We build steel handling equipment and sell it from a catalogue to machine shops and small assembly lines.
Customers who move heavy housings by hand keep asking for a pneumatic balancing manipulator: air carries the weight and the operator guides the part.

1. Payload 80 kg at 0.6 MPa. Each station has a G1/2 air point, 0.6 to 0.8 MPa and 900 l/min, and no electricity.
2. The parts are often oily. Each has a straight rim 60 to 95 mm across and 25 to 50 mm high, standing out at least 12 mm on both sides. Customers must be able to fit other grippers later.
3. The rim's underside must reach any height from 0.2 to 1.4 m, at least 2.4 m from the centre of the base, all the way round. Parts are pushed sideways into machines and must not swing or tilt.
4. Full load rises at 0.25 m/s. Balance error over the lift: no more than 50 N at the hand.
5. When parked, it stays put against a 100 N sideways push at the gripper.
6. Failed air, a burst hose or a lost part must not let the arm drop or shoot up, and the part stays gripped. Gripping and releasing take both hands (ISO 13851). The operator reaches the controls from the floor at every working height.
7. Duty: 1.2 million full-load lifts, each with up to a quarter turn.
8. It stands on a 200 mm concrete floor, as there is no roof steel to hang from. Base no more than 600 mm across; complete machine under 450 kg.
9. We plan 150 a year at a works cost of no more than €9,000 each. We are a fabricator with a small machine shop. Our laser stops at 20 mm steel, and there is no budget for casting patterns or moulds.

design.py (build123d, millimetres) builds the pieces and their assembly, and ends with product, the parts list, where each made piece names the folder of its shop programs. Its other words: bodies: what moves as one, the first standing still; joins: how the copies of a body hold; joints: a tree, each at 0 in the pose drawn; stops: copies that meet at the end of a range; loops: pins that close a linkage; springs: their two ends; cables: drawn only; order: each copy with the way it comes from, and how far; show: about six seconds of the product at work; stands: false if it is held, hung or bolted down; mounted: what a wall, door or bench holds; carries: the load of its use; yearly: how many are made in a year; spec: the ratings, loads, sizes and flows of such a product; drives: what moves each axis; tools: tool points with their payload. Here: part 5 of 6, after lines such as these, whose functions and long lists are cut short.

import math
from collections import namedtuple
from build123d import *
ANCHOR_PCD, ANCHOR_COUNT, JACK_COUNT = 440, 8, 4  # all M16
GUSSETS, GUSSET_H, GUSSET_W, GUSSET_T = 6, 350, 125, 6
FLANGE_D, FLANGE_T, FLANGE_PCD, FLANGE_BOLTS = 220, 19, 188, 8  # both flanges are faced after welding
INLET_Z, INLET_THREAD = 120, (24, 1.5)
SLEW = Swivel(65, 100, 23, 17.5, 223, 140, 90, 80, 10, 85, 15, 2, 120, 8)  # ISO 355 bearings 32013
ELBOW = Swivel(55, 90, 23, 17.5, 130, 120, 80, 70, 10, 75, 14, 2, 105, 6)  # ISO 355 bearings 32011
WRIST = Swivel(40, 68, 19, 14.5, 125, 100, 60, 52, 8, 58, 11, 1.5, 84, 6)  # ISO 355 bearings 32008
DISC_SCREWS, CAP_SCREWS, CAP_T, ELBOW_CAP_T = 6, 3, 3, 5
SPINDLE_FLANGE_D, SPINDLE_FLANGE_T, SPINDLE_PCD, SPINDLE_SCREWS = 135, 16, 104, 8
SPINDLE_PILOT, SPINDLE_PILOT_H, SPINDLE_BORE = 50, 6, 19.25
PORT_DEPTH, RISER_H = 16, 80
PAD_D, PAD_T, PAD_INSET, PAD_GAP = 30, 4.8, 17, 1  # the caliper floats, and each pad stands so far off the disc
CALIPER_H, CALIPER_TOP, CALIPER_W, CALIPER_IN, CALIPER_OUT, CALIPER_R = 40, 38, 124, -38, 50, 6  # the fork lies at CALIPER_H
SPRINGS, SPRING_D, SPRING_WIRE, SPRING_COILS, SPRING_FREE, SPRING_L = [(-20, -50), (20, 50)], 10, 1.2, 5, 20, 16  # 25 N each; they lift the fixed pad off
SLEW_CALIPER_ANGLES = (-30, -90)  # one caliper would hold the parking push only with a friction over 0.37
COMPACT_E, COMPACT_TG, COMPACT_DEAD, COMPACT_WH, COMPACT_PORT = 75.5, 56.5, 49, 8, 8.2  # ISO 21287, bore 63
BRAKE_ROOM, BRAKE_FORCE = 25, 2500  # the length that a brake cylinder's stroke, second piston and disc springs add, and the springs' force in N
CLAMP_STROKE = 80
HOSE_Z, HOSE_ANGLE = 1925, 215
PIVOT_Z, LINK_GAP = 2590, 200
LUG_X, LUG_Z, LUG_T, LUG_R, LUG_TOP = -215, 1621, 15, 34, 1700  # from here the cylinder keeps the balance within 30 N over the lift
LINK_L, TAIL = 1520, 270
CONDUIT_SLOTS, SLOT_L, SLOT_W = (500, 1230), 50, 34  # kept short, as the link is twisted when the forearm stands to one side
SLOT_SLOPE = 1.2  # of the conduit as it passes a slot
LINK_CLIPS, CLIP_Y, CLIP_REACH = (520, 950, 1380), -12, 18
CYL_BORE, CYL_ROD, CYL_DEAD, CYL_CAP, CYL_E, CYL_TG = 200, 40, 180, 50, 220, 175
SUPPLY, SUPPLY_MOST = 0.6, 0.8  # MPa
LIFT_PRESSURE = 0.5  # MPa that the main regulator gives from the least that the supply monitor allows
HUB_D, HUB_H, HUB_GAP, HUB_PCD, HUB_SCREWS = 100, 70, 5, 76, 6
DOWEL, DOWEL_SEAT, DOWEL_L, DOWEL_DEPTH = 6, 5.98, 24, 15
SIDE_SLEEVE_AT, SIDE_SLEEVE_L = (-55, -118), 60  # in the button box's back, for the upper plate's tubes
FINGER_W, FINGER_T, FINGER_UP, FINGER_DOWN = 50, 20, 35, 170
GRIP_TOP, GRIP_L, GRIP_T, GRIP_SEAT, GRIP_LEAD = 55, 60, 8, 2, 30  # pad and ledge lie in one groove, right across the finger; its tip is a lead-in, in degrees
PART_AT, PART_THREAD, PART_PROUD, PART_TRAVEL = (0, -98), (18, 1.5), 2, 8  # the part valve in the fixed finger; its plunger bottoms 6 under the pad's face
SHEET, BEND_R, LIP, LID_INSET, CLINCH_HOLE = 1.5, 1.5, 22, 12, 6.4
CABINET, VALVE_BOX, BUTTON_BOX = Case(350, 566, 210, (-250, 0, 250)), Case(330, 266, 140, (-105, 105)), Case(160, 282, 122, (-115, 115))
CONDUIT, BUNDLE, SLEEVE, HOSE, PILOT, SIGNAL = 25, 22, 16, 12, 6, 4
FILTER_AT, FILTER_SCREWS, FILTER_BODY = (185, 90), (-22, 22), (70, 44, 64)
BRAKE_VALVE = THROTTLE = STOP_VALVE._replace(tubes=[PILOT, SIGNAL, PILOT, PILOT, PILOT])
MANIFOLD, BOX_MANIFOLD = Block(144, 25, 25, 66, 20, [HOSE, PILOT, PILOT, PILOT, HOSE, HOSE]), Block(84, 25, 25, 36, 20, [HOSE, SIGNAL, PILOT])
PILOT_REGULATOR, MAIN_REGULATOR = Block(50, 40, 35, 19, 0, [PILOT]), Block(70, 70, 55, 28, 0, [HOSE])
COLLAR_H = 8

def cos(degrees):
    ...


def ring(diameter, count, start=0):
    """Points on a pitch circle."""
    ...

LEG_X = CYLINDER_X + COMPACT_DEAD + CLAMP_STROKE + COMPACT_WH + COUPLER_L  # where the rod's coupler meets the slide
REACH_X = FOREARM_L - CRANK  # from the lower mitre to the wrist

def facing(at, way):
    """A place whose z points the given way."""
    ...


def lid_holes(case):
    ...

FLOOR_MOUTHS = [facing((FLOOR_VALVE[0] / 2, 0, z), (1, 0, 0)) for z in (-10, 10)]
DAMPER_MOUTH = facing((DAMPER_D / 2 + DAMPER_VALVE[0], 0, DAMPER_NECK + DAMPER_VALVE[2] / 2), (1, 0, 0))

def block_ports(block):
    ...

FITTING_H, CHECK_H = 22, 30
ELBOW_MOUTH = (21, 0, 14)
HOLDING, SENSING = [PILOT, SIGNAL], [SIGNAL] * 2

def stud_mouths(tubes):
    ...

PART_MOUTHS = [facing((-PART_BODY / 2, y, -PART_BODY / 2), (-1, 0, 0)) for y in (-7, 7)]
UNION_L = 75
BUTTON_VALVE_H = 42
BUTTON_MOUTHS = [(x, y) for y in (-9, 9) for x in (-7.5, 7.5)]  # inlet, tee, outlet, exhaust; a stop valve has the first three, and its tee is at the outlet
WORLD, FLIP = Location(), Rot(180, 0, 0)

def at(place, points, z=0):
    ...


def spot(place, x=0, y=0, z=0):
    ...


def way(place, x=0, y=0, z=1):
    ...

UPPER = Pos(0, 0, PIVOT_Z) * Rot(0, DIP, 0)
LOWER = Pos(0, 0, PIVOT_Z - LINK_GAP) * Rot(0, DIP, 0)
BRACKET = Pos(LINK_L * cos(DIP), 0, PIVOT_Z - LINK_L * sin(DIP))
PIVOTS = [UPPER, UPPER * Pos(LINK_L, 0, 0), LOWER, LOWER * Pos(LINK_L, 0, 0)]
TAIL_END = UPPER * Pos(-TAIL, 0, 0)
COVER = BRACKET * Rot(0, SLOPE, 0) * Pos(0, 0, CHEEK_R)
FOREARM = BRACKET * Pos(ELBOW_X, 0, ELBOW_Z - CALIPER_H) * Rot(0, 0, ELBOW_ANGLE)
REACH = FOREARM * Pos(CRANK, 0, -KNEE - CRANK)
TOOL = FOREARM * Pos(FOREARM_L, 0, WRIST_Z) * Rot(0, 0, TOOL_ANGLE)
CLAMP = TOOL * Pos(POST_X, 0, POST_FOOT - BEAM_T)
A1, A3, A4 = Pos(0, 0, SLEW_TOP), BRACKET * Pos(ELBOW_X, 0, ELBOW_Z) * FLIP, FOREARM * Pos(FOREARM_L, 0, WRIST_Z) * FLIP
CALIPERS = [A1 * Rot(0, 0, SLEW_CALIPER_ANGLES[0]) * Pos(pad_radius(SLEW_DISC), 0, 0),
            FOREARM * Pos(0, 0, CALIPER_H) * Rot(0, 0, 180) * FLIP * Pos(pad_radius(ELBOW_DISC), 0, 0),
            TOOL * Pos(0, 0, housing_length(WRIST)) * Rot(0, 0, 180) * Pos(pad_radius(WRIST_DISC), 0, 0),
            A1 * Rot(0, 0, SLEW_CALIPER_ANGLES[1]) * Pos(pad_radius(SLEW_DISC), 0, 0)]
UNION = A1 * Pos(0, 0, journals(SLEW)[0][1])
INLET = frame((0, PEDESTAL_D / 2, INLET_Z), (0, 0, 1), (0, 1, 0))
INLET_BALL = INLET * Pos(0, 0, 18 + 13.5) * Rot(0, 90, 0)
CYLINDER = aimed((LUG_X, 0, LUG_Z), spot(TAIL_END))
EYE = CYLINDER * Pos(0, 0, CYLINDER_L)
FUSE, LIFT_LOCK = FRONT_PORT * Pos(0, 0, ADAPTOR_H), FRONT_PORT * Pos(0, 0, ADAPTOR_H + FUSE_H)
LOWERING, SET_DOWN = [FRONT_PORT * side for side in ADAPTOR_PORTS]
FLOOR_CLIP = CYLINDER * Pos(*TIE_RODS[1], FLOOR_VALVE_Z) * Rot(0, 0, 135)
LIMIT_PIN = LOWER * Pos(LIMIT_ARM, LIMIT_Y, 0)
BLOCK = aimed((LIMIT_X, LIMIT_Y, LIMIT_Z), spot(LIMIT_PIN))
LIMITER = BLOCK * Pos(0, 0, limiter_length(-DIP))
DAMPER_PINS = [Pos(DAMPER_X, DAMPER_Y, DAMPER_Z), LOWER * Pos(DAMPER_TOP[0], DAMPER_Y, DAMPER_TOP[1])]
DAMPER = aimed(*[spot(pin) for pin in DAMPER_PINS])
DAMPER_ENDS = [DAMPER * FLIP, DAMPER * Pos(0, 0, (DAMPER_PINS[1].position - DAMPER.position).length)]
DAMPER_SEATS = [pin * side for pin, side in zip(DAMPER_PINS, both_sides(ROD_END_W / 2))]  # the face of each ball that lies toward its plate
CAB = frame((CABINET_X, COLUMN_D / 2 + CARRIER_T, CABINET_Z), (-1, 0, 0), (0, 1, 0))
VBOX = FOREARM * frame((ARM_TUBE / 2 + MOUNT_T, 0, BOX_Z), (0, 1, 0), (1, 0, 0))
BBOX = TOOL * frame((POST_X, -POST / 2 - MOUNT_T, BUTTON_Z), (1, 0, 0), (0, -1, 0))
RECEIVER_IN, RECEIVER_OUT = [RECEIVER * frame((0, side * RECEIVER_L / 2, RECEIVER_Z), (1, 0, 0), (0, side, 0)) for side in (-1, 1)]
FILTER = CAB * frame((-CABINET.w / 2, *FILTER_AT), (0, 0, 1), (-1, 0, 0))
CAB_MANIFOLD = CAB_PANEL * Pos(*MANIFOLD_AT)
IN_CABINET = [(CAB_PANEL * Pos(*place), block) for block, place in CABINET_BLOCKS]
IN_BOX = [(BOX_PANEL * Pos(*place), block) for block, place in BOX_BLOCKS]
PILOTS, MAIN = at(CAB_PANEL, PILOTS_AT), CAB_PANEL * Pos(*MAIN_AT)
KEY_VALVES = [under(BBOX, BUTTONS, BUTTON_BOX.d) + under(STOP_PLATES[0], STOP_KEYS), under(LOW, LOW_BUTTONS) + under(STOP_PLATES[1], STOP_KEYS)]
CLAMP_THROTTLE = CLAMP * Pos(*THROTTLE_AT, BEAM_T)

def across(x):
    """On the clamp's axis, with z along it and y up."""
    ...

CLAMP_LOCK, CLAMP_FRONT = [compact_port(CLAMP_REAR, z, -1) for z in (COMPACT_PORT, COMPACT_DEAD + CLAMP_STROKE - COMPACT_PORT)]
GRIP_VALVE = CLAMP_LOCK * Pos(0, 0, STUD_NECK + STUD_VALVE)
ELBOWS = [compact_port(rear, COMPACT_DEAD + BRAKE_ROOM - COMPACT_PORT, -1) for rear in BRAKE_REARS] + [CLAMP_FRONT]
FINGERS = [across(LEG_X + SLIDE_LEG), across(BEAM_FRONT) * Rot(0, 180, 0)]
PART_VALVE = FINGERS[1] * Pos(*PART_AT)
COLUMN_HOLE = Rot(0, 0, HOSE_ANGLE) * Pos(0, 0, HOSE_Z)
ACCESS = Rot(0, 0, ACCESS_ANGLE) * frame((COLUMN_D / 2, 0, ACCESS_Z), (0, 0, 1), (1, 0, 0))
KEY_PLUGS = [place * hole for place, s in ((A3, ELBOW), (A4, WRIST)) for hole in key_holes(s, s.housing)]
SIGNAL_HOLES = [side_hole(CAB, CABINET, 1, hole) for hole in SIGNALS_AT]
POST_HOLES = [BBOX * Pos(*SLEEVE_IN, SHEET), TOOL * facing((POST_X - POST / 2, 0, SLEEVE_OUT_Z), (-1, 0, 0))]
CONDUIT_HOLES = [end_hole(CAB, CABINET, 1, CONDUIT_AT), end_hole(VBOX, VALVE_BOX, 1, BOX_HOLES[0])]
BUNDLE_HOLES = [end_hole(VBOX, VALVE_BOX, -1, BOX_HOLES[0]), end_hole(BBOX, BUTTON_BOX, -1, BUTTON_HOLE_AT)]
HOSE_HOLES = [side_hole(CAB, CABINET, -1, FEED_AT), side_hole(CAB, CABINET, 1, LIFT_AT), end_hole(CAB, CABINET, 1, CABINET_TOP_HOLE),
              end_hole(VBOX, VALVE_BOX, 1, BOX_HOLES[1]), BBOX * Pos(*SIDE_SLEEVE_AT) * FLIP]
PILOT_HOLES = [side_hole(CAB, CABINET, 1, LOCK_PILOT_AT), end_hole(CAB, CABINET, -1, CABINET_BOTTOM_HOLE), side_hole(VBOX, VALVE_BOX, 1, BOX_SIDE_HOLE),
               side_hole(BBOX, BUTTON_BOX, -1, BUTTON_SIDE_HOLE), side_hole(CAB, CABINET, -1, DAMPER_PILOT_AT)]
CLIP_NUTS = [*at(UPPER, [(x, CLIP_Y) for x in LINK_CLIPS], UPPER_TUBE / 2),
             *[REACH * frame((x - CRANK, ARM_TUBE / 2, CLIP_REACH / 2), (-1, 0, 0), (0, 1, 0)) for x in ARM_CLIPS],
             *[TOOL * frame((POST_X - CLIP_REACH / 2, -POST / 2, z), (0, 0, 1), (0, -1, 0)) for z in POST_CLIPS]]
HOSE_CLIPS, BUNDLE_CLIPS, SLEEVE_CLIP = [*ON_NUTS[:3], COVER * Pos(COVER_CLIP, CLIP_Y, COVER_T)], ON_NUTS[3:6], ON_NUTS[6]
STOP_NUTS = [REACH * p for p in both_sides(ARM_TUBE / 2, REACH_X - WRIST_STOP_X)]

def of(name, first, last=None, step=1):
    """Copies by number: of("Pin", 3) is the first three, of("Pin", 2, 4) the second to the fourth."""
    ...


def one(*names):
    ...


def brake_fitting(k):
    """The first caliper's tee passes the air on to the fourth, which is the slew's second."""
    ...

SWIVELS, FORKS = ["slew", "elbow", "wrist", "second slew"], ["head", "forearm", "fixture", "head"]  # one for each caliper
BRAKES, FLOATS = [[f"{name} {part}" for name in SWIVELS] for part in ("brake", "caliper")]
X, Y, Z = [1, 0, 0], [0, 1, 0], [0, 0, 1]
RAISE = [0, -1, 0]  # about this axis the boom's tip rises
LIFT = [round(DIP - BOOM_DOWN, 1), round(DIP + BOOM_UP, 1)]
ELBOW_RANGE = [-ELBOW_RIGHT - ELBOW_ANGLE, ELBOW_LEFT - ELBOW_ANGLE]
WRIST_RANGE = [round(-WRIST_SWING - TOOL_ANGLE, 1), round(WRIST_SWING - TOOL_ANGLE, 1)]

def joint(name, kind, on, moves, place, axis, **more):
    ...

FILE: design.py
JOINTS = [
    joint("slew", "hinge", "pedestal", "head", A1, Z),
    joint("lift", "hinge", "head", "upper link", UPPER, RAISE, range=LIFT),
    joint("lower link", "hinge", "head", "lower link", LOWER, RAISE),
    joint("bracket", "hinge", "upper link", "bracket", BRACKET, RAISE),
    joint("cylinder tilt", "hinge", "head", "cylinder", CYLINDER, Y),
    joint("stroke", "slide", "cylinder", "piston", EYE, way(CYLINDER)),
    joint("limiter tilt", "hinge", "head", "limiter block", BLOCK, Y),
    joint("limiter slide", "slide", "limiter block", "limiter rod", BLOCK, way(BLOCK)),
    joint("damper tilt", "hinge", "head", "damper", DAMPER, Y),
    joint("damper stroke", "slide", "damper", "damper rod", DAMPER_ENDS[1], way(DAMPER)),
    joint("elbow", "hinge", "bracket", "forearm", A3, Z, range=ELBOW_RANGE),
    joint("wrist", "hinge", "forearm", "fixture", A4, Z, range=WRIST_RANGE),
    joint("clamp", "slide", "fixture", "jaw", across(LEG_X), way(CLAMP, 1, 0, 0), range=[0, CLAMP_STROKE]),
    joint("part present", "slide", "fixture", "plunger", PART_VALVE, way(PART_VALVE, z=-1), range=[0, PART_TRAVEL], holds_by="load"),
    *[joint(name, "slide", on, name, c, way(c), range=[0, PAD_GAP]) for name, on, c in zip(FLOATS, FORKS, CALIPERS)],
    # While a brake is released, air clamps its piston against the cylinder's rear cap
    *[joint(name, "slide", on, name, c, way(c, z=-1), range=[0, 2 * PAD_GAP], after={on: PAD_GAP}, holds_by=[f"Brake rod-{k}", f"Brake cylinder-{k}"])
      for k, (name, on, c) in enumerate(zip(BRAKES, FLOATS, CALIPERS), 1)],
    joint("air inlet", "hinge", "pedestal", "inlet handle", INLET_BALL, way(INLET_BALL), range=[0, 90]),
]
LOOPS = [{"between": ["lower link", "bracket"], "at": spot(PIVOTS[3]), "axis": Y}, {"between": ["piston", "upper link"], "at": spot(TAIL_END), "axis": Y},
         {"between": ["limiter rod", "lower link"], "at": spot(LIMIT_PIN), "axis": Y}, {"between": ["damper rod", "lower link"], "at": spot(DAMPER_PINS[1]), "axis": Y}]
STOPS_AT = [("lift", LIFT[0], "Lift buffer-1", "Limiter block-1"), ("lift", LIFT[1], "Lift buffer-2", "Limiter block-1"),
            ("elbow", ELBOW_RANGE[0], "Elbow buffer-1", "Bracket cheek-1"), ("elbow", ELBOW_RANGE[1], "Elbow buffer-1", "Bracket cheek-2"),
            ("wrist", WRIST_RANGE[0], "Post-1", "Stop buffer-1"), ("wrist", WRIST_RANGE[1], "Post-1", "Stop buffer-2"),
            *[("clamp", end, "Clamp rod-1", "Clamp cylinder-1") for end in (0, CLAMP_STROKE)],
            *[("part present", end, "Part plunger-1", "Part valve-1") for end in (0, PART_TRAVEL)],
            *[(name, 0, f"Caliper body-{k}", f"Guide pin-{2 * k}") for k, name in enumerate(FLOATS, 1)],
            *[(f"{name} caliper", PAD_GAP, f"Brake pad-{2 * k - 1}", f"{name.split()[-1].title()} disc-1") for k, name in enumerate(SWIVELS, 1)],
            *[(f"{name} brake", 2 * PAD_GAP, f"Brake pad-{2 * k}", f"{name.split()[-1].title()} disc-1") for k, name in enumerate(SWIVELS, 1)]]
RETURN_SPRINGS = [
    {"copy": f"Caliper spring-{2 * k + n}", "from": [FLOATS[k], spot(c, x, y, CALIPER_H - SPRING_L)], "to": [FORKS[k], spot(c, x, y, CALIPER_H)]}
    for k, c in enumerate(CALIPERS) for n, (x, y) in enumerate(SPRINGS, 1)
]

ROD_SIDE = math.pi / 4 * (CYL_BORE**2 - CYL_ROD**2)  # mm2
COMPACT_AREA = math.pi / 4 * 63**2
LEAN = math.degrees(math.atan2(TAIL + LUG_X, PIVOT_Z - LUG_Z))  # of the cylinder, with the boom level
LEVER = TAIL * cos(LEAN) / 1000  # m
# The balance cylinder only cancels the weight: the operator's hands move lift, slew, elbow and wrist.
# A caliper's springs give 2 x 0.4 x 2500 N at its pad: 692 N m at the slew, which has two, 190 at the elbow and 135 at the wrist. They are drawn released
DRIVES = [
    {
        "joint": "lift", "by": ["Cylinder barrel-1", "Piston rod-1"], "rated": round(ROD_SIDE * LIFT_PRESSURE * LEVER), "peak": round(ROD_SIDE * SUPPLY * LEVER),
        "speed": 9, "brake": True,
    },
    {
        "joint": "clamp", "by": ["Clamp cylinder-1", "Clamp rod-1"], "rated": round(COMPACT_AREA * SUPPLY), "peak": round(COMPACT_AREA * SUPPLY_MOST),
        "speed": 50, "brake": True,
    },
    *[
        {"joint": name, "by": [f"Brake cylinder-{k}", f"Brake rod-{k}"], "rated": BRAKE_FORCE, "peak": BRAKE_FORCE, "speed": 20}
        for k, name in enumerate(BRAKES, 1)
    ],
]
GRIP = spot(FINGERS[1], 0, -GRIP_TOP - GRIP_L / 2, FINGER_T + GRIP_T + 20)


def put(names, source, travel):
    """One step; source is the way that the copies come from."""
    return {"put": one(*names) if isinstance(names, list) else one(names), "from": list(source), "travel": travel}


def fed(names, place, *moves):
    """One step with several straight moves, given in the place's axes from the seat outward."""
    return {"put": one(*names), "path": [[round(v, 3) for v in (place * Pos(*move)).position - place.position] for move in moves]}


def first(*names):
    return {"put": one(*names)}


def group(name, source, travel, *steps):
    """Built aside, then put in."""
    return [{"group": name, "steps": list(steps)}, {"put": [f"@{name}"], "from": list(source), "travel": travel} if source else {"put": [f"@{name}"]}]


def each(names, places, travel):
    """Copies that come each along its own z."""
    return [put(name, way(place), travel) for name, place in zip(names, places)]


def singly(names, source, travel):
    return [put(name, source, travel) for name in names]


def back(direction):
    return [-v for v in direction]


BELOW, NEAR, BEHIND = back(Z), back(Y), back(X)


def swivel_steps(name, place):
    """The cups are pressed in and the seal holds the first cone; the spacer and the second slide on once the spindle is through."""
    return [put([f"{name} cup-1", f"{name} cone-1"], way(place), 50), put(f"{name} cup-2", way(place, z=-1), 60), put(f"{name} seal", way(place), 15)]


def nut_steps(name, place, s):
    return [put(f"{name} {part}", way(place, z=-1), travel) for part, travel in (("spacer", s.span), ("cone-2", 55), ("nut", 30))]


def bearing_steps(k):
    near, far = 2 * k - 1, 2 * k
    return [
        put(f"Bore clip-{near}", NEAR, 25), put([f"Link bearing outer-{near}", f"Link bearing inner-{near}"], NEAR, 25), put(f"Spacer sleeve-{k}", Y, 110),
        put(f"Bore clip-{far}", Y, 25), put([f"Link bearing outer-{far}", f"Link bearing inner-{far}"], Y, 25),
        put(f"Pivot washer-{near}", NEAR, 10), put(f"Pivot washer-{far}", Y, 10),
    ]


def caliper_steps(k, screws, start=1):
    top, under_it, out = way(CALIPERS[k - 1]), way(CALIPERS[k - 1], z=-1), way(CALIPERS[k - 1], 1, 0, 0)
    return [
        *group(
            f"caliper {k}", out, 110, first(f"Brake cylinder-{k}", f"Brake rod-{k}"), put(f"Brake shoe-{k}", under_it, 20),
            put(f"Brake pad-{2 * k}", under_it, 10), put(f"Caliper body-{k}", under_it, 45), put(of("Brake cylinder screw", 4 * k - 3, 4 * k), top, 95),
            put(f"Brake pad-{2 * k - 1}", under_it, 10), put(f"Caliper shim-{k}", under_it, 10), put(f"Caliper anvil-{k}", under_it, 15),
            put(of("Anvil screw", 2 * k - 1, 2 * k), under_it, 30), put(of("Guide pin", 2 * k - 1, 2 * k), under_it, 35),
            put(of("Caliper spring", 2 * k - 1, 2 * k), top, 20),
        ),
        *[fed([screw], CALIPERS[k - 1], (0, 0, 40), (150, 0, 0)) for screw in of(screws, start, start + 1)],
        put([f"Brake breather-{k}", brake_fitting(k)], out, 12),
    ]


def finger_steps(k):
    face = way(FINGERS[k - 1])
    return [
        *group(
            f"finger {k}", face, 15, first(f"Finger-{k}"), put(f"Finger ledge-{k}", face, 10), put(of("Ledge screw", 4 * k - 3, 4 * k), back(face), 30),
            put(f"Grip pad-{k}", face, 25),
        ),
        put(of("Finger screw", 4 * k - 3, 4 * k), face, 30),
    ]


def box_steps(name, box, case, clinch):
    nuts = [fed([nut_name], box, (0, 0, -8), (-x, 0, 0), (0, 0, 30)) for nut_name, (x, _) in zip(clinch, lid_holes(case))]
    return group(name.lower(), way(box), 30, first(f"{name} shell"), put(f"{name} top", Z, 10), put(f"{name} bottom", BELOW, 10), *nuts)


def cap_steps(caps, screws):
    return [put(caps[::2], NEAR, 10), put(caps[1::2], Y, 10), put(screws[::2], NEAR, 30), put(screws[1::2], Y, 30)]


ALONG_ARM, ALONG_TOOL, ROD_UP, LIMIT_UP = way(FOREARM, 1, 0, 0), way(TOOL, 1, 0, 0), way(CYLINDER), way(LIMITER)
# Each weldment is bored and painted before anything is pressed into it, and the boxes are welded and coated before they are hung.
# In truth the clinch nuts go into the flat blanks, and the hoses go in before the lids and plugs
ORDER = [
    *group("pedestal", None, 0, first("Base plate"), put("Pedestal tube", Z, 20), put(of("Base gusset", GUSSETS), Z, 20), put("Pedestal flange", Z, 20)),
    put(of("Anchor", ANCHOR_COUNT), Z, 50), put(of("Jack nut", JACK_COUNT), Z, 10), put(of("Jack screw", JACK_COUNT), Z, 45),
    put(of("Anchor washer", ANCHOR_COUNT), Z, 30), put(of("Anchor nut", ANCHOR_COUNT), Z, 30),
    put("Inlet connector", Y, 30), put(["Inlet valve", "Inlet handle"], Y, 20),

    *group(
        "slew unit", Z, 160, *group("slew housing", None, 0, first("Slew housing"), put("Slew flange", BELOW, 70)), *swivel_steps("Slew", A1),
        put("Grease nipple", Y, 10), put("Slew disc", Z, 10), put(of("Slew disc screw", DISC_SCREWS), Z, 25),
        *group(
            "head", Z, 280, first("Head floor"), put("Head column", Z, 20), put("Cylinder lug", BEHIND, 20), put("Lug boss", NEAR, 60),
            put("Cabinet carrier", Y, 20), put("Damper foot", X, 20), put("Head top", Z, 20), *singly(of("Head rib", 4), BELOW, 20), put(of("Upright", 2), Z, 20),
            put("Lug bush-1", NEAR, 35), put("Lug bush-2", Y, 35), *group("spindle", BELOW, 100, first("Slew spindle"), put("Long fitting", Z, 15)),
            put(of("Spindle screw", SPINDLE_SCREWS), BELOW, 50),
        ),
        *nut_steps("Slew", A1, SLEW), put(["Union rotor", "Union body"], BELOW, 25), put("Slew cap", BELOW, 80), put(of("Cap screw", 3), BELOW, 15),
    ),
    *singly(of("Flange bolt", FLANGE_BOLTS), Z, 70), *singly(of("Flange washer", FLANGE_BOLTS) + of("Flange nut", FLANGE_BOLTS), BELOW, 30),
    *caliper_steps(1, "Slew caliper screw"), *caliper_steps(4, "Slew caliper screw", 3),

    *group(
        "lower link", X, 140, first("Lower tube"), put("Link boss-3", way(LOWER, -1, 0, 0), 30), put("Link boss-4", way(LOWER, 1, 0, 0), 30),
        put("Limiter boss", NEAR, 95), put("Damper lug", Y, 20), *bearing_steps(3), *bearing_steps(4),
    ),
    put("Head pin-2", NEAR, 160),
    *group(
        "upper link", Z, 130, first("Upper tube"), put("Link boss-1", way(UPPER, -1, 0, 0), 30), put("Link boss-2", way(UPPER, 1, 0, 0), 30),
        put("Tail plate-1", NEAR, 20), put("Tail plate-2", Y, 20), *bearing_steps(1), *bearing_steps(2),
    ),
    put("Head pin-1", NEAR, 160),
    put("Keeper plate-1", NEAR, 10), put("Keeper plate-2", Y, 10), put(of("Pin screw", 2), NEAR, 30), put(of("Pin screw", 3, 4), Y, 30),

    *group(
        "bracket", X, 110, first("Bracket sole"), put("Elbow housing", Z, 50), put("Bracket web", Z, 20), put("Bracket nose", Z, 20),
        put("Bracket cheek-1", NEAR, 20), put("Bracket cheek-2", Y, 20), *swivel_steps("Elbow", A3),
        put("Elbow disc", BELOW, 10), put(of("Disc screw", 6), BELOW, 20),
    ),
    put(of("Bracket pin", 2), NEAR, 150),
    *cap_steps(of("Pin cap", 4), of("Pin screw", 5, 8)),

    *group(
        "balance cylinder", way(CYLINDER, -1, 0, 0), 140,
        first("Cylinder barrel", "Cylinder rear cap", "Cylinder front cap", "Piston rod", *of("Cylinder tie rod", 4)), put("Clevis", back(ROD_UP), 10),
        put(of("Clevis screw", 4), back(ROD_UP), 45), put("Rod nut", ROD_UP, 80), put(["Cylinder eye", "Cylinder eye ball"], ROD_UP, 65),
        put(["Port adaptor", "Cylinder silencer"], Y, 20), put("Speed fuse", Y, 20), put("Lift lock valve", Y, 20),
        *each(["Lowering valve", "Set-down valve"], [LOWERING, SET_DOWN], 10), put("Floor valve", way(FLOOR_CLIP, 1, 0, 0), 30),
    ),
    put("Clevis pin", NEAR, 190), put("Pin clip-1", NEAR, 10), put("Pin clip-2", Y, 10),
    put(of("Tail spacer", 2), Z, 70), put("Tail pin", NEAR, 120), *cap_steps(of("Pin cap", 5, 6), of("Pin screw", 9, 10)),

    *group(
        "limiter", X, 70, first("Limiter rod"), put("Buffer nut-1", LIMIT_UP, 130), put("Limiter lock nut-1", LIMIT_UP, 120),
        put("Limiter lock nut-3", LIMIT_UP, 40), put(["Limiter eye", "Limiter ball"], LIMIT_UP, 30),
        *[
            put(name, back(LIMIT_UP), 330)
            for name in ("Buffer washer-1", "Lift buffer-1", "Limiter block", "Lift buffer-2", "Buffer washer-2", "Buffer nut-2", "Limiter lock nut-2")
        ],
    ),
    put("Limiter screw", NEAR, 55), put("Trunnion screw-1", NEAR, 40), put("Trunnion screw-2", Y, 40),

    *group(
        "damper", way(LOWER, 1, 0, 0), 80, first("Damper body", "Damper rod"),
        *[step for k, end in enumerate(DAMPER_ENDS, 1) for step in (put(f"Damper lock nut-{k}", way(end), 40), put([f"Damper eye-{k}", f"Damper ball-{k}"], way(end), 30))],
    ),
    put(of("Damper washer", 2), way(LOWER, 1, 0, 0), 45), *each(of("Damper screw", 2), DAMPER_SEATS, 65), put("Damper nut-1", Y, 25),
    fed(["Damper nut-2"], LOWER, (0, -25, 0), (90, 0, 0)),

    *group(
        "forearm", BELOW, 200, first("Forearm plate"), put("Elbow spindle", Z, 20), put("Stop peg", Z, 20), put("Drop tube", BELOW, 20), put("Knee plate-1", BELOW, 20),
        put("Slant tube", BELOW, 20), put("Knee plate-2", ALONG_ARM, 20), put("Reach tube", ALONG_ARM, 20), put("Wrist housing", ALONG_ARM, 30),
        put("Valve box mount", ALONG_ARM, 10), *swivel_steps("Wrist", A4), *each(of("Stop nut", 2), STOP_NUTS, 16), *each(of("Stop buffer", 2), STOP_NUTS, 22),
        put("Grease nipple-3", ALONG_ARM, 10), put("Elbow buffer", Z, 45), put("Tool shaft", BELOW, 170), *nut_steps("Wrist", A4, WRIST),
        *each(of("Key plug", 3, 4), KEY_PLUGS[2:], 10), put("Wrist disc", Z, 10), put(of("Disc screw", 7, 12), Z, 20),
    ),
    *nut_steps("Elbow", A3, ELBOW), *each(of("Key plug", 2), KEY_PLUGS, 10), put("Elbow cap", Z, 10), put(of("Cap screw", 4, 6), Z, 15), put("Grease nipple-2", Z, 10),
    *group("cover", way(COVER), 15, first("Bracket cover"), put("Clinch nut-15", way(COVER, z=-1), 8)), put(of("Cover screw", 4), way(COVER), 15),
    *caliper_steps(2, "Elbow caliper screw"),

    {"group": "fixture", "steps": [
        first("Post"), put("Post cap", Z, 10), put("Hub arm", back(ALONG_TOOL), 10), put("Tool hub", back(ALONG_TOOL), 30), put("Hub brace", Z, 10),
        put("Fork shelf", back(ALONG_TOOL), 10), put("Button box mount", way(BBOX), 10), put(of("Handle bar", 2), ALONG_TOOL, 10),
        put(of("Handle", 2), ALONG_TOOL, 10), put(["Handle-3", "Button plate", "Stop plate"], way(TOOL, 0, 1, 0), 10), put("Stop plate-2", way(BBOX), 10),
        put("Clamp beam", BELOW, 10),
        *singly(of("Beam rib", 2), Z, 10), put("Cylinder plate", BELOW, 10), put("Jaw plate", ALONG_TOOL, 10), put(of("Clamp gusset", 4), BELOW, 10),
        put("Hub dowel", Z, 20), put(["Rail", "Carriage"], BELOW, 40), put(of("Rail screw", 3, 4), BELOW, 40),
        {**put(of("Rail screw", 2), BELOW, 40), "aside": {"Carriage-1": [CLAMP_STROKE * v for v in ALONG_TOOL]}}, put("Jaw slide", BELOW, 20),
        put(of("Carriage screw", 4), BELOW, 30), *group("clamp cylinder", BELOW, 90, first("Clamp cylinder", "Clamp rod"), put("Rod coupler", ALONG_TOOL, 15)),
        put(of("Clamp cylinder screw", 4), back(ALONG_TOOL), 30), put("Clamp rod screw", ALONG_TOOL, 40),
        put(["Clamp lock valve", "Elbow fitting-4"], way(CLAMP_LOCK), 10), put("Grip valve", way(CLAMP_LOCK), 10),
        *finger_steps(2), put(["Part valve", "Part plunger"], ALONG_TOOL, 35), *finger_steps(1), put("Clamp throttle", Z, 10), put(of("Throttle screw", 2), Z, 45),
        put([*of("Push button", 5, 10), *of("Stop button", 2)], ALONG_TOOL, 20), put([*of("Button valve", 5, 10), *of("End valve", 2)], back(ALONG_TOOL), 20),
    ]},
    {**fed(["Tool hub"], TOOL, (0, 0, -DOWEL_L / 2 - 2), (0, -35, 0), (150, 0, 0)), "put": ["@fixture"]}, put(of("Hub screw", HUB_SCREWS), BELOW, 85),
    put("Fork shim", Z, 10), put("Wrist fork", Z, 10), put(of("Fork screw", 4), Z, 30),
    *caliper_steps(3, "Wrist caliper screw"),

    *box_steps("Cabinet", CAB, CABINET, of("Clinch nut", 6)), put(of("Standoff", 4), Y, 15), put("Cabinet panel", Y, 200), put(of("Panel screw", 4), Y, 20),
    put(["Filter regulator", "Filter knob", "Filter bowl"], X, 10), *[fed([screw], CAB, (40, 0, 0), (0, 0, 170)) for screw in of("Filter screw", 2)],
    put("Gauge-3", X, 10),
    *group("receiver", Y, 200, first("Receiver"), put("Safety valve", Y, 15), put("Check valve", BELOW, 15), put("Straight fitting", Z, 15)),
    put([*of("Pilot regulator", 2), "Main regulator", "Selector valve", "Stop valve", "Supply monitor", "Delay valve", "Cabinet manifold"], Y, 200),
    put(["Lost-load valve", "Empty valve", "Damper shuttle"], Y, 200),
    put([*of("Receiver screw", 4), *of("Main regulator screw", 2), *of("Valve screw", 18), *of("Manifold screw", 2)], Y, 200), put(of("Gauge", 2), Y, 160),
    *box_steps("Valve box", VBOX, VALVE_BOX, of("Clinch nut", 7, 10)), put(of("Standoff", 5, 8), ALONG_ARM, 15), put("Valve panel", ALONG_ARM, 130),
    put(of("Panel screw", 5, 8), ALONG_ARM, 20),
    put(["Interlock valve", "Brake valve", "Clamp valve", "Dump valve", "Clamp shuttle", *of("Two-hand valve", 2), "Box manifold"], ALONG_ARM, 130),
    put([*of("Valve screw", 19, 32), *of("Manifold screw", 3, 4)], ALONG_ARM, 130),
    *box_steps("Button box", BBOX, BUTTON_BOX, of("Clinch nut", 11, 14)), put(of("Box screw", 4), way(BBOX), 15),
    *each(of("Conduit grommet", 2), CONDUIT_HOLES, 8), *each(of("Bundle grommet", 2), BUNDLE_HOLES, 8), *each(of("Hose grommet", 5), HOSE_HOLES, 8),
    *each(of("Pilot grommet", 5), PILOT_HOLES, 8), *each(of("Signal grommet", 2), SIGNAL_HOLES, 8), *each(["Post bush", "Post grommet"], POST_HOLES, 18),
    put("Column grommet", way(COLUMN_HOLE, 1, 0, 0), 15), put(of("Slot edging", 2), way(LOWER, z=-1), 12),
    *each(of("Clip nut", 7), CLIP_NUTS, 15), *each([*of("Hose clip", 4), *of("Bundle clip", 3), "Sleeve clip"], [*HOSE_CLIPS, *BUNDLE_CLIPS, SLEEVE_CLIP], 10),
    *each(of("Clip screw", 7), CLIP_NUTS, 20),
    put("Cover clip screw", way(COVER), 12), put("Access plug", way(ACCESS), 16), put(of("Blanking plug", 3), back(ALONG_ARM), 10),
    put("Cabinet door", Y, 10), put(of("Lid screw", 6), Y, 15), put("Valve box lid", ALONG_ARM, 10), put(of("Lid screw", 7, 10), ALONG_ARM, 15),
    *group("button lid", way(BBOX), 60, first("Button box lid"), put(of("Push button", 4), way(BBOX), 20), put(of("Button valve", 4), way(BBOX, z=-1), 20)),
    put(of("Lid screw", 11, 14), way(BBOX), 15),
]


def via(body, place, point, direction):
    return [body, spot(place, *point), way(place, *direction)]


def leaves(body, place, z=0):
    """A tube that runs along the place's z."""
    return via(body, place, (0, 0, z), (0, 0, 1))


def enters(body, place, z=0):
    return via(body, place, (0, 0, z), (0, 0, -1))


def tube(d, *stations):
    return {"d": d, "finish": "black rubber", "through": list(stations)}


def port(place, block, k):
    """The mouth of a valve's port."""
    return place * Pos(*block_ports(block)[k], block.h + COLLAR_H)


def regulator_port(place, block, side):
    return place * facing((side * (block.l / 2 + COLLAR_H), -block.w / 4, block.h / 2), (side, 0, 0))


def jumper(d, body, start, end, place, *points):
    """A tube from one mouth to another, bent smoothly through points of a place."""
    path = [start.position, *[(place * Pos(*point)).position for point in points], end.position]
    bends = [via(body, Pos(b), (0, 0, 0), (b - a).normalized() + (c - b).normalized()) for a, b, c in zip(path, path[1:], path[2:])]
    return tube(d, leaves(body, start), *bends, enters(body, end))


def clipped(body, clip, hose, sense=1):
    return via(body, clip, (0, -CLIP_REACH, hose / 2 + 1.5), (sense, 0, 0))


def elbow_mouth(k, side=1):
    return ELBOWS[k] * facing((side * ELBOW_MOUTH[0], 0, ELBOW_MOUTH[2]), (side, 0, 0))


def filter_port(side):
    return FILTER * facing((side * (FILTER_BODY[0] / 2 + COLLAR_H), 0, FILTER_BODY[2] / 2), (side, 0, 0))


def button_port(station, key, mouth):
    return KEY_VALVES[station][key] * Pos(*BUTTON_MOUTHS[mouth], BUTTON_VALVE_H + COLLAR_H)


def collars(place, mouths):
    return [place * mouth * Pos(0, 0, COLLAR_H) for mouth in mouths]


def inward(hole):
    return hole * Pos(0, 0, -SHEET) * FLIP


def ports(place, block):
    return [port(place, block, k) for k in range(len(block.tubes))]


def arch(d, body, start, end, height):
    """A tube between two mouths that face the same way."""
    return jumper(d, body, start, end, WORLD, (start.position + end.position) / 2 + Vector(way(start)) * height)


FEED_IN, TO_MONITOR, TO_EMPTY, TO_LOADED, TO_MAIN, TO_RECEIVER = ports(CAB_MANIFOLD, MANIFOLD)
LOADED_PILOT, SELECT_EMPTY, SELECT_OUT, SELECT_LOADED, EMPTY_PILOT, SELECT_TEE = ports(*IN_CABINET[0])
STOP_ONWARD, STOP_IN, STOP_OUT, STOP_PILOT, RELEASE_ONWARD = ports(*IN_CABINET[1])
(MONITOR_IN, MONITOR_OUT), (DELAY_IN, DELAY_OUT) = ports(*IN_CABINET[2]), ports(*IN_CABINET[3])
LOST_OUT, LOST_IN, LOST_EXHAUST_TEE, LOST_EXHAUST, LOST_ONWARD, LOST_PILOT = ports(*IN_CABINET[4])
EMPTY_SENSE, EMPTY_OUT, EMPTY_IN = ports(*IN_CABINET[5])
TO_DAMPER, BRAKES_ONWARD, BRAKES_IN, RELEASE_TEE, RELEASE_IN = ports(*IN_CABINET[6])
(LOWERING_TEE, LOWERING_PILOT), (SET_DOWN_OUT, SET_DOWN_IN) = [collars(valve, stud_mouths(SENSING)) for valve in (LOWERING, SET_DOWN)]
FLOOR_OUT, FLOOR_IN = collars(FLOOR_CLIP, FLOOR_MOUTHS)
INTERLOCK_ONWARD, CLOSE_OUT, CLOSE_IN, INTERLOCK_PILOT = ports(*IN_BOX[0])
BRAKE_IN, BRAKE_PILOT, TO_WRIST, TO_ELBOW, TO_SLEW = ports(*IN_BOX[1])
OPEN_PILOT, CLAMP_IN, CLOSING, OPENING, CLOSE_PILOT = ports(*IN_BOX[2])
DUMP_IN, FOR_BRAKES, FOR_CLAMP, DUMP_PILOT = ports(*IN_BOX[3])
HANDS_IN, GRIPPED_IN, GRIPPED_ONWARD, SHUTTLE_OUT = ports(*IN_BOX[4])
(CLAMP_HANDS, CLAMP_ENABLE, _, CLAMP_BUTTON), (RELEASE_HANDS, RELEASE_ENABLE, ENABLE_ONWARD, RELEASE_BUTTON) = ports(*IN_BOX[5]), ports(*IN_BOX[6])
BOX_IN, FOR_PART, FOR_DUMP = ports(*IN_BOX[7])
CLOSING_OUT, OPENING_BRANCH, OPENING_OUT, *THROTTLE_IN = ports(CLAMP_THROTTLE, THROTTLE)
LOCK_IN, LOCK_PILOT = collars(CLAMP_LOCK, stud_mouths(HOLDING))
GRIP_IN, GRIP_OUT = collars(GRIP_VALVE, stud_mouths(SENSING))

PART_OUT, PART_IN = collars(PART_VALVE, PART_MOUTHS)
HIGH_KEYS, LOW_KEYS = range(2)
CLAMP_KEY, RELEASE_KEY, LOAD_KEY, BRAKE_KEY, ENABLE_KEY, STOP_KEY = range(6)
IN, TEE, OUT, EXHAUST = range(4)


def high(key, mouth):
    return button_port(HIGH_KEYS, key, mouth)


def low(key, mouth):
    return button_port(LOW_KEYS, key, mouth)


def tube_ends(lines, place, points):
    return dict(zip(lines, at(place, points)))


# The tubes in each sleeve, and where they come out at its two ends. "Ready" and "load" only pass through the valve box
CONDUIT_LINES = ["brakes", "open", "ready", "load", "release", "gripped"]
BUNDLE_LINES = ["wrist brake", "closing", "opening", "air", "gripped", "ready", "armed", "enable", "clamp", "release", "load", "brake"]
AT_CABINET, AT_BOX_TOP = [tube_ends(CONDUIT_LINES, inward(hole), ring(13, 6)) for hole in CONDUIT_HOLES]
AT_BOX_BOTTOM, AT_BUTTONS = [tube_ends(BUNDLE_LINES, inward(hole), ring(7, 3) + ring(17, 9)) for hole in BUNDLE_HOLES]
# The clamp's four lines leave the bundle at the post, in a sleeve of their own
SLEEVE_END = CLAMP * Pos(120, -30, 160)
AT_CLAMP = tube_ends(BUNDLE_LINES[1:5], SLEEVE_END * FLIP, [(-3, 0), (3, 0), (0, -4.5), (0, 4.5)])
# Inside the post: the upper stop to the lower, "armed" back up, and each low button to the exhaust of its twin
POST_LINES = ["stop", "clamp", "release", "load", "brake", "enable", "armed"]
POST_IN, POST_OUT = [tube_ends(POST_LINES, hole * Pos(0, 0, 3), [*ring(2 * SIGNAL, 6), (0, 0)]) for hole in POST_HOLES]
# Beside the post, from the button box to the upper stop plate
SIDE_LINES = ["ready", "stop", "armed", "armed onward", "enable", "low enable"]
SIDE_ENDS = [inward(HOSE_HOLES[4]), HOSE_HOLES[4] * Pos(0, 0, SIDE_SLEEVE_L)]
SIDE_IN, SIDE_OUT = [tube_ends(SIDE_LINES, end, ring(2 * SIGNAL, 6)) for end in SIDE_ENDS]

# The machine is all air: it has no electric rail, motor, encoder or board. Each valve exhausts into its box, and each box through its bottom. Spare tees are plugged.
# Supply: 0.6 to 0.8 MPa, 900 l/min, at the G1/2 inlet valve; up the pedestal, through union and spindle, to the filter regulator (0.6 MPa) and the cabinet's manifold.
#   From there the check valve fills the receiver (safety valve at 0.9), which keeps the controls' "air"; one hose takes that over the upper link to the valve box.
# Lift: manifold, main regulator, lock valve, speed fuse, rod side of the balance cylinder, in 12 mm tube. With the full load it draws 400 l/min at the rated
#   0.25 m/s, and 600 at the damper's limit, where the manifold still has 0.55 MPa. The speed fuse shuts only if a hose bursts.
#   The selector pilots the main regulator from the "empty" pilot regulator (0.23 MPa) or the "loaded" one (0.38 MPa), in a ramp of 1.5 s.
#   It is detented, and its "empty" pilot dominates.
# Damper: its fuses shut when the tool passes about 0.37 m/s, up or down, and open again once the arm is in balance. Its stop valve locks the lift unless
#   "brakes" or "release" reaches it through the damper shuttle.
# "Ready": the supply monitor opens at 0.56 MPa in the manifold and shuts at 0.52, above the 0.5 that the brakes need; the delay valve adds 3 s.
#   Through the stop valve it opens the lift's lock valve, and it feeds the lost-load valve.
# "Armed": "ready" through both mushroom stops in series; each latches until it is turned. It feeds every other button and holds the dump valve open, which
#   feeds the brake and clamp valves. So a stop, a sagging supply or a cut tube sets the brakes, locks the damper and makes the buttons dead;
#   the lock valve in the clamp cylinder's port keeps the grip, and its override frees the jaw by hand.
# Brake button: each press throws the brake valve, whose air, "brakes", frees the four calipers and the damper. Without air that valve falls back to parked,
#   so after a stop or a failed supply nothing moves until Brake is pressed. Clamp, Load and Release work while parked.
# "Gripped": "air" through the part valve in the fixed finger and the grip valve, which opens at 0.45 MPa in the clamp cylinder and shuts at 0.4.
#   Whenever it is missing, the lost-load valve holds the selector at "empty": after a lost part the damper stops the tool within 100 mm and the balance follows.
# Clamp and Enable, one hand on each: the jaw closes, at 50 mm/s, only while both are held, until "gripped" takes over through the clamp shuttle.
#   The throttle meters the air in, so the pressure stays low until the jaw meets the part. Closed on nothing, the ledges stay 29 apart.
# Load button: it throws the selector to "loaded", which it can only while "gripped" stands. It does not latch and cannot unload.
# Release and Enable, one hand on each: the stop valve shuts the lift's lock valve, and the lowering valve bleeds the cylinder, at most to the "empty" pressure.
#   A hanging part keeps the pressure up and sinks at 150 mm/s. Once something else bears its weight the pressure falls under 0.245 MPa, and the set-down valve
#   passes the signal, unless the floor valve finds the arm sunk into its own lower buffer. Through the lost-load valve's exhaust it throws the selector.
#   Only when the ramp too is under 0.245 MPa does the empty valve give "open", which cuts the closing at the interlock valve and opens the jaws.
#   Pressure can't tell the part's support from one under the fixture: the operator watches that. Without air, the overrides of damper and lowering valve land a load.
# Every 12 mm air tube is soft polyamide 12 x 9, whose wall stays round in these bends
# Tubes are not drawn inside their sleeves
# Slack for the joints' whole ranges lies in the conduit's loop at the elbow and the bundle's under the wrist, and also in the conduit's arch behind the uprights,
#   the hose's bow behind the head, its loop before the valve box and its turns in the pedestal
# From the bracket's cover the hose bows out past the stop peg's circle, and swings with the forearm
CABLES = [
    tube(
        HOSE, enters("pedestal", INLET, -22), via("pedestal", WORLD, (0, 0, INLET_Z + 48), Z),
        *[via("pedestal", Rot(0, 0, 90 * k), (45, 0, 400 + 45 * k), (0, 1, 0.64)) for k in range(13)],
        via("pedestal", UNION, (0, 0, -UNION_L - 60), Z), leaves("pedestal", UNION, -UNION_L),
    ),
    tube(
        HOSE, leaves("head", A1, CALIPER_H + SPINDLE_PILOT_H + RISER_H), via("head", COLUMN_HOLE, (0, 0, -55), Z), via("head", COLUMN_HOLE, (55, 0, 0), X),
        via("head", COLUMN_HOLE, (70, 0, 0), X), via("head", COLUMN_HOLE, (112, 42, 0), Y), via("head", WORLD, (10, -115, HOSE_Z + 2), X),
        via("head", WORLD, (135, -100, HOSE_Z + 6), (1, 0.3, 0.05)), via("head", WORLD, (235, -30, HOSE_Z + 25), (1, 0.95, 0.4)),
        via("head", WORLD, (300, 50, HOSE_Z + 65), (0.45, 1, 0.35)), enters("head", filter_port(-1)),
    ),
    tube(
        HOSE, leaves("head", filter_port(1)), via("head", CAB, (-225, 138, 184), (0, -1, 0)), enters("head", HOSE_HOLES[0]),
        via("head", CAB, (-128, 40, 178), (0.15, -1, 0)), via("head", CAB, (-120, -50, 155), (0.1, -1, -0.7)), enters("head", FEED_IN),
    ),
    jumper(HOSE, "head", TO_RECEIVER, RECEIVER_IN * Pos(0, 0, CHECK_H), CAB, (-11, -164, 132), (7, -240, 170), (56, -268, 127)),
    jumper(HOSE, "head", TO_MAIN, regulator_port(MAIN, MAIN_REGULATOR, 1), CAB, (-2, -104, 134), (21, -152, 143), (18, -194, 92)),
    tube(
        HOSE, leaves("head", regulator_port(MAIN, MAIN_REGULATOR, -1)), via("head", CAB, (-167, -181, 92), (0, 0.3, 1)),
        via("head", CAB, (-110, -120, 175), (0.8, 1, 0.1)), via("head", CAB, (60, 110, 178), (0.7, 1, 0)), leaves("head", HOSE_HOLES[1]),
        via("head", WORLD, (-170, 220, 2018), (-1, -0.1, 0.1)), via("cylinder", LIFT_LOCK, (28, 0, 20), BEHIND),
    ),
    tube(
        PILOT, leaves("head", STOP_OUT), via("head", CAB, (10, 20, 158), (0.7, 1, 0.1)), leaves("head", PILOT_HOLES[0]),
        via("head", WORLD, (-195, 238, 1990), (-1, 0.1, 0.6)), via("cylinder", LIFT_LOCK, (28, 0, 48), BEHIND),
    ),
    tube(
        SIGNAL, leaves("head", RELEASE_ONWARD), via("head", CAB, (15, 20, 140), (0.3, 1, 0.2)), via("head", CAB, (95, 205, 135), (0.8, 1, 0)),
        leaves("head", SIGNAL_HOLES[0]), via("head", WORLD, (-150, 225, 2075), (-0.8, -0.1, 0.8)), enters("cylinder", LOWERING_PILOT),
    ),
    arch(SIGNAL, "cylinder", LOWERING_TEE, SET_DOWN_IN, 36),
    jumper(SIGNAL, "cylinder", SET_DOWN_OUT, FLOOR_IN, CYLINDER, (-60, 185, 550), (-135, 150, 480)),
    tube(
        SIGNAL, leaves("cylinder", FLOOR_OUT), via("cylinder", CYLINDER, (-110, 210, 410), (0.8, 1, 0)), via("head", WORLD, (-190, 275, 2050), (1, 0, 0.1)),
        enters("head", SIGNAL_HOLES[1]), via("head", CAB, (95, 222, 160), (-1, -0.4, -0.8)), enters("head", LOST_EXHAUST),
    ),
    jumper(PILOT, "head", TO_EMPTY, regulator_port(PILOTS[0], PILOT_REGULATOR, 1), CAB, (-56, -22, 112), (-1, 115, 80)),
    jumper(PILOT, "head", TO_LOADED, regulator_port(PILOTS[1], PILOT_REGULATOR, 1), CAB, (-29, 24, 122), (-6, 48, 73)),
    jumper(PILOT, "head", regulator_port(PILOTS[0], PILOT_REGULATOR, -1), SELECT_EMPTY, CAB, (-135, 130, 72), (-112, 45, 117)),
    jumper(PILOT, "head", regulator_port(PILOTS[1], PILOT_REGULATOR, -1), SELECT_LOADED, CAB, (-135, 28, 81), (-109, 12, 106)),
    jumper(PILOT, "head", SELECT_OUT, MAIN * Pos(0, 0, MAIN_REGULATOR.h + COLLAR_H), CAB, (-80, -85, 152)),
    arch(PILOT, "head", TO_MONITOR, MONITOR_IN, 22), arch(SIGNAL, "head", MONITOR_OUT, DELAY_IN, 25),
    arch(SIGNAL, "head", DELAY_OUT, STOP_IN, 25),
    jumper(SIGNAL, "head", STOP_ONWARD, LOST_IN, CAB, (-50, 40, 135), (0, 150, 115)),
    jumper(SIGNAL, "head", LOST_OUT, EMPTY_PILOT, CAB, (-20, 165, 105), (-20, 50, 100)),
    arch(SIGNAL, "head", LOST_EXHAUST_TEE, EMPTY_IN, 22),
    jumper(SIGNAL, "head", SELECT_TEE, EMPTY_SENSE, CAB, (0, 85, 105)),
    jumper(SIGNAL, "head", RELEASE_TEE, STOP_PILOT, CAB, (70, 180, 120), (-10, 35, 125)),
    jumper(PILOT, "head", AT_CABINET["brakes"], BRAKES_IN, CAB, (95, 250, 118)),
    jumper(SIGNAL, "head", AT_CABINET["open"], EMPTY_OUT, CAB, (84, 208, 111), (55, 171, 108)),
    jumper(SIGNAL, "head", AT_CABINET["ready"], LOST_ONWARD, CAB, (111, 248, 94)),
    jumper(SIGNAL, "head", AT_CABINET["load"], LOADED_PILOT, CAB, (103, 217, 103), (-80, 23, 110)),
    jumper(SIGNAL, "head", AT_CABINET["release"], RELEASE_IN, CAB, (112, 252, 102)),
    jumper(SIGNAL, "head", AT_CABINET["gripped"], LOST_PILOT, CAB, (128, 232, 102)),
    tube(
        PILOT, leaves("head", TO_DAMPER), via("head", CAB, (-38, 229, 92), (-1, -0.45, 0)), via("head", CAB, (-130, 160, 52), (-0.4, -1, 0)),
        leaves("head", PILOT_HOLES[4]), via("head", WORLD, (312, 90, 1900), NEAR), via("head", WORLD, (270, 40, 1893), (-1, -0.3, 0)),
        enters("damper", DAMPER * DAMPER_MOUTH, COLLAR_H),
    ),
    tube(
        PILOT, leaves("head", BRAKES_ONWARD), via("head", CAB, (-25, 205, 130), (-0.7, -1, 0.2)), via("head", CAB, (-105, 90, 145), (-0.5, -1, -0.1)),
        via("head", CAB, (-145, -85, 122), (0, -1, 0)), via("head", CAB, (-145, -225, 115), (0, -1, -0.3)),
        leaves("head", PILOT_HOLES[1]), via("head", WORLD, (262, 95, 1490), (0.1, -1, 0)), via("head", WORLD, (250, 0, 1535), (-0.3, -1, 0.5)),
        enters("slew caliper", elbow_mouth(0)),
    ),
    tube(
        PILOT, leaves("slew caliper", elbow_mouth(0, -1)),
        via("head", A1 * Rot(0, 0, sum(SLEW_CALIPER_ANGLES) / 2), (230, 0, CALIPER_TOP + COMPACT_PORT), NEAR),
        enters("second slew caliper", elbow_mouth(3)),
    ),
    tube(
        HOSE, leaves("head", RECEIVER_OUT, FITTING_H), leaves("head", HOSE_HOLES[2]), via("head", WORLD, (88, 310, 2420), (0, 0, 1)),
        via("upper link", UPPER, (130, 130, 55), (0.5, -1, 0.6)),
        via("upper link", UPPER, (270, 5, 98), (1, -0.45, 0)), *[clipped("upper link", c, HOSE) for c in HOSE_CLIPS[:3]],
        via("bracket", BRACKET, (0, -30, 72), (1, 0, -0.15)), clipped("bracket", HOSE_CLIPS[3], HOSE),
        via("bracket", BRACKET, (320, -10, -105), (1, -0.1, -0.5)), via("forearm", FOREARM, (170, -145, 60), (0.2, 0.1, -1)),
        via("forearm", VBOX, (-120, 150, 165), (0.05, -1, 0.6)), via("forearm", VBOX, (-110, 20, 185), (0.05, -1, 0)), via("forearm", VBOX, (-62, -30, 190), X),
        via("forearm", VBOX, (-15, 20, 195), Y), via("forearm", VBOX, (-15, 150, 195), Y), via("forearm", VBOX, (-17, 195, 150), BELOW),
        enters("forearm", HOSE_HOLES[3]), via("forearm", VBOX, (-62, -5, 120), (-0.45, -1, 0)), enters("forearm", BOX_IN),
    ),
    tube(
        CONDUIT, leaves("head", CONDUIT_HOLES[0]), via("head", WORLD, (-30, 186, 2185), Z), via("head", WORLD, (45, 160, 2265), (1, -0.35, 0)),
        via("head", WORLD, (130, 128, 2205), (0.5, -0.3, -1)), via("head", WORLD, (195, 75, 2122), (0.8, -0.75, -0.55)),
        via("head", WORLD, (290, 10, 2105), (1, -0.3, 0.35)), via("lower link", LOWER, (CONDUIT_SLOTS[0], 0, -38), (1, 0, SLOT_SLOPE)),
        via("lower link", LOWER, (CONDUIT_SLOTS[0] + 150, 0, 0), X), via("lower link", LOWER, (CONDUIT_SLOTS[1] - 130, 0, 5), X),
        via("lower link", LOWER, (CONDUIT_SLOTS[1], 0, -38), (1, 0, -SLOT_SLOPE)), via("lower link", WORLD, (1280, 25, 1950), (0.2, 0.25, -1)),
        via("bracket", WORLD, (1312, 105, 1795), (0.25, 0.6, -1)), via("bracket", WORLD, (1395, 200, 1705), (1, 0.75, 0)),
        via("forearm", WORLD, (1478, 232, 1815), (0.05, -0.1, 1)), via("forearm", WORLD, (1550, 192, 1925), (1, -0.55, 0)), enters("forearm", CONDUIT_HOLES[1]),
    ),
    arch(PILOT, "forearm", FOR_DUMP, DUMP_IN, 30), arch(PILOT, "forearm", FOR_BRAKES, BRAKE_IN, 42), arch(PILOT, "forearm", FOR_CLAMP, CLAMP_IN, 26),
    arch(SIGNAL, "forearm", INTERLOCK_ONWARD, OPEN_PILOT, 28), arch(SIGNAL, "forearm", CLOSE_OUT, CLOSE_PILOT, 40), arch(SIGNAL, "forearm", SHUTTLE_OUT, CLOSE_IN, 24),
    arch(SIGNAL, "forearm", CLAMP_HANDS, HANDS_IN, 22), arch(SIGNAL, "forearm", ENABLE_ONWARD, CLAMP_ENABLE, 22),
    jumper(PILOT, "forearm", TO_SLEW, AT_BOX_TOP["brakes"], VBOX, (101, 87, 100)),
    jumper(SIGNAL, "forearm", INTERLOCK_PILOT, AT_BOX_TOP["open"], VBOX, (92, 109, 90)),
    jumper(SIGNAL, "forearm", GRIPPED_ONWARD, AT_BOX_TOP["gripped"], VBOX, (-16, 79, 91), (54, 107, 82)),
    jumper(SIGNAL, "forearm", RELEASE_HANDS, AT_BOX_TOP["release"], VBOX, (-68, 8, 94), (53, 92, 99)),
    jumper(SIGNAL, "forearm", AT_BOX_TOP["ready"], AT_BOX_BOTTOM["ready"], VBOX, (118, -8, 74)),
    jumper(SIGNAL, "forearm", AT_BOX_TOP["load"], AT_BOX_BOTTOM["load"], VBOX, (135, 0, 85)),
    jumper(PILOT, "forearm", TO_WRIST, AT_BOX_BOTTOM["wrist brake"], VBOX, (70, 0, 112)),
    jumper(PILOT, "forearm", CLOSING, AT_BOX_BOTTOM["closing"], VBOX, (65, -36, 88)),
    jumper(PILOT, "forearm", OPENING, AT_BOX_BOTTOM["opening"], VBOX, (103, -42, 94)),
    jumper(SIGNAL, "forearm", FOR_PART, AT_BOX_BOTTOM["air"], VBOX, (4, -90, 76), (54, -108, 74)),
    jumper(SIGNAL, "forearm", GRIPPED_IN, AT_BOX_BOTTOM["gripped"], VBOX, (-64, 37, 97), (46, -100, 88)),
    jumper(SIGNAL, "forearm", DUMP_PILOT, AT_BOX_BOTTOM["armed"], VBOX, (97, -83, 92)),
    jumper(SIGNAL, "forearm", RELEASE_ENABLE, AT_BOX_BOTTOM["enable"], VBOX, (-40, -45, 98), (60, -95, 100)),
    jumper(SIGNAL, "forearm", CLAMP_BUTTON, AT_BOX_BOTTOM["clamp"], VBOX, (5, -19, 92), (85, -105, 103)),
    jumper(SIGNAL, "forearm", RELEASE_BUTTON, AT_BOX_BOTTOM["release"], VBOX, (0, -45, 100), (70, -95, 105)),
    jumper(SIGNAL, "forearm", BRAKE_PILOT, AT_BOX_BOTTOM["brake"], VBOX, (86, -13, 108)),
    tube(
        PILOT, leaves("forearm", TO_ELBOW), via("forearm", VBOX, (120, 36, 102), (1, 0.3, -0.3)), leaves("forearm", PILOT_HOLES[2]),
        via("forearm", VBOX, (198, 46, 25), BELOW), via("forearm", VBOX, (150, 55, -35), (-1, 0.3, -0.8)), via("forearm", VBOX, (70, 92, -120), (-0.8, 0.6, -1)),
        via("forearm", VBOX, (28, 165, -200), (0, 1, -0.2)), via("forearm", VBOX, (50, 235, -198), Y), enters("elbow caliper", elbow_mouth(1)),
    ),
    tube(
        BUNDLE, leaves("forearm", BUNDLE_HOLES[0]), via("forearm", FOREARM, (190, 60, -660), (0.5, -0.05, -1)), via("forearm", REACH, (20, 55, -75), (1, 0, 0)),
        *[clipped("forearm", c, BUNDLE, -1) for c in BUNDLE_CLIPS[:2]], via("forearm", REACH, (REACH_X - 205, 66, -105), (0.15, 0.15, -1)),
        via("forearm", REACH, (REACH_X - 120, 70, -235), (1, -0.25, -0.4)), via("forearm", REACH, (REACH_X - 45, -5, -250), (0, -1, 0)),
        via("fixture", TOOL, (105, -40, -190), (1, -0.05, 0.25)), clipped("fixture", BUNDLE_CLIPS[2], BUNDLE), enters("fixture", BUNDLE_HOLES[1]),
    ),
    jumper(SIGNAL, "fixture", AT_BUTTONS["clamp"], high(CLAMP_KEY, OUT), BBOX, (-32, 35, 30)),
    jumper(SIGNAL, "fixture", AT_BUTTONS["release"], high(RELEASE_KEY, OUT), BBOX, (22, -11, 51)),
    jumper(SIGNAL, "fixture", AT_BUTTONS["load"], high(LOAD_KEY, OUT), BBOX, (48, -38, 48)),
    jumper(SIGNAL, "fixture", AT_BUTTONS["brake"], high(BRAKE_KEY, OUT), BBOX, (25, -90, 35)),
    jumper(SIGNAL, "fixture", AT_BUTTONS["armed"], high(CLAMP_KEY, TEE), BBOX, (-47, 49, 50)),
    jumper(SIGNAL, "fixture", AT_BUTTONS["ready"], SIDE_IN["ready"], BBOX, (-20, -108, 30)),
    jumper(SIGNAL, "fixture", AT_BUTTONS["enable"], SIDE_IN["enable"], BBOX, (-52, -120, 20)),
    jumper(SIGNAL, "fixture", SIDE_IN["armed onward"], high(BRAKE_KEY, IN), BBOX, (-10, -85, 42)),
    *[arch(SIGNAL, "fixture", port_of(key, TEE), port_of(key - 1, IN), 24) for port_of in (high, low) for key in (BRAKE_KEY, LOAD_KEY, RELEASE_KEY)],
    *[arch(SIGNAL, "fixture", POST_IN[line], SIDE_IN[onward], 32 + 5 * k) for k, (line, onward) in enumerate((("stop", "stop"), ("armed", "armed"), ("enable", "low enable")))],
    tube(
        PILOT, leaves("fixture", AT_BUTTONS["wrist brake"]), via("fixture", BBOX, (-25, -45, 45), (-0.5, 1, 0.3)), leaves("fixture", PILOT_HOLES[3]),
        via("fixture", TOOL, (-55, -98, 240), (-1, 0, -0.35)), enters("wrist caliper", elbow_mouth(2)),
    ),
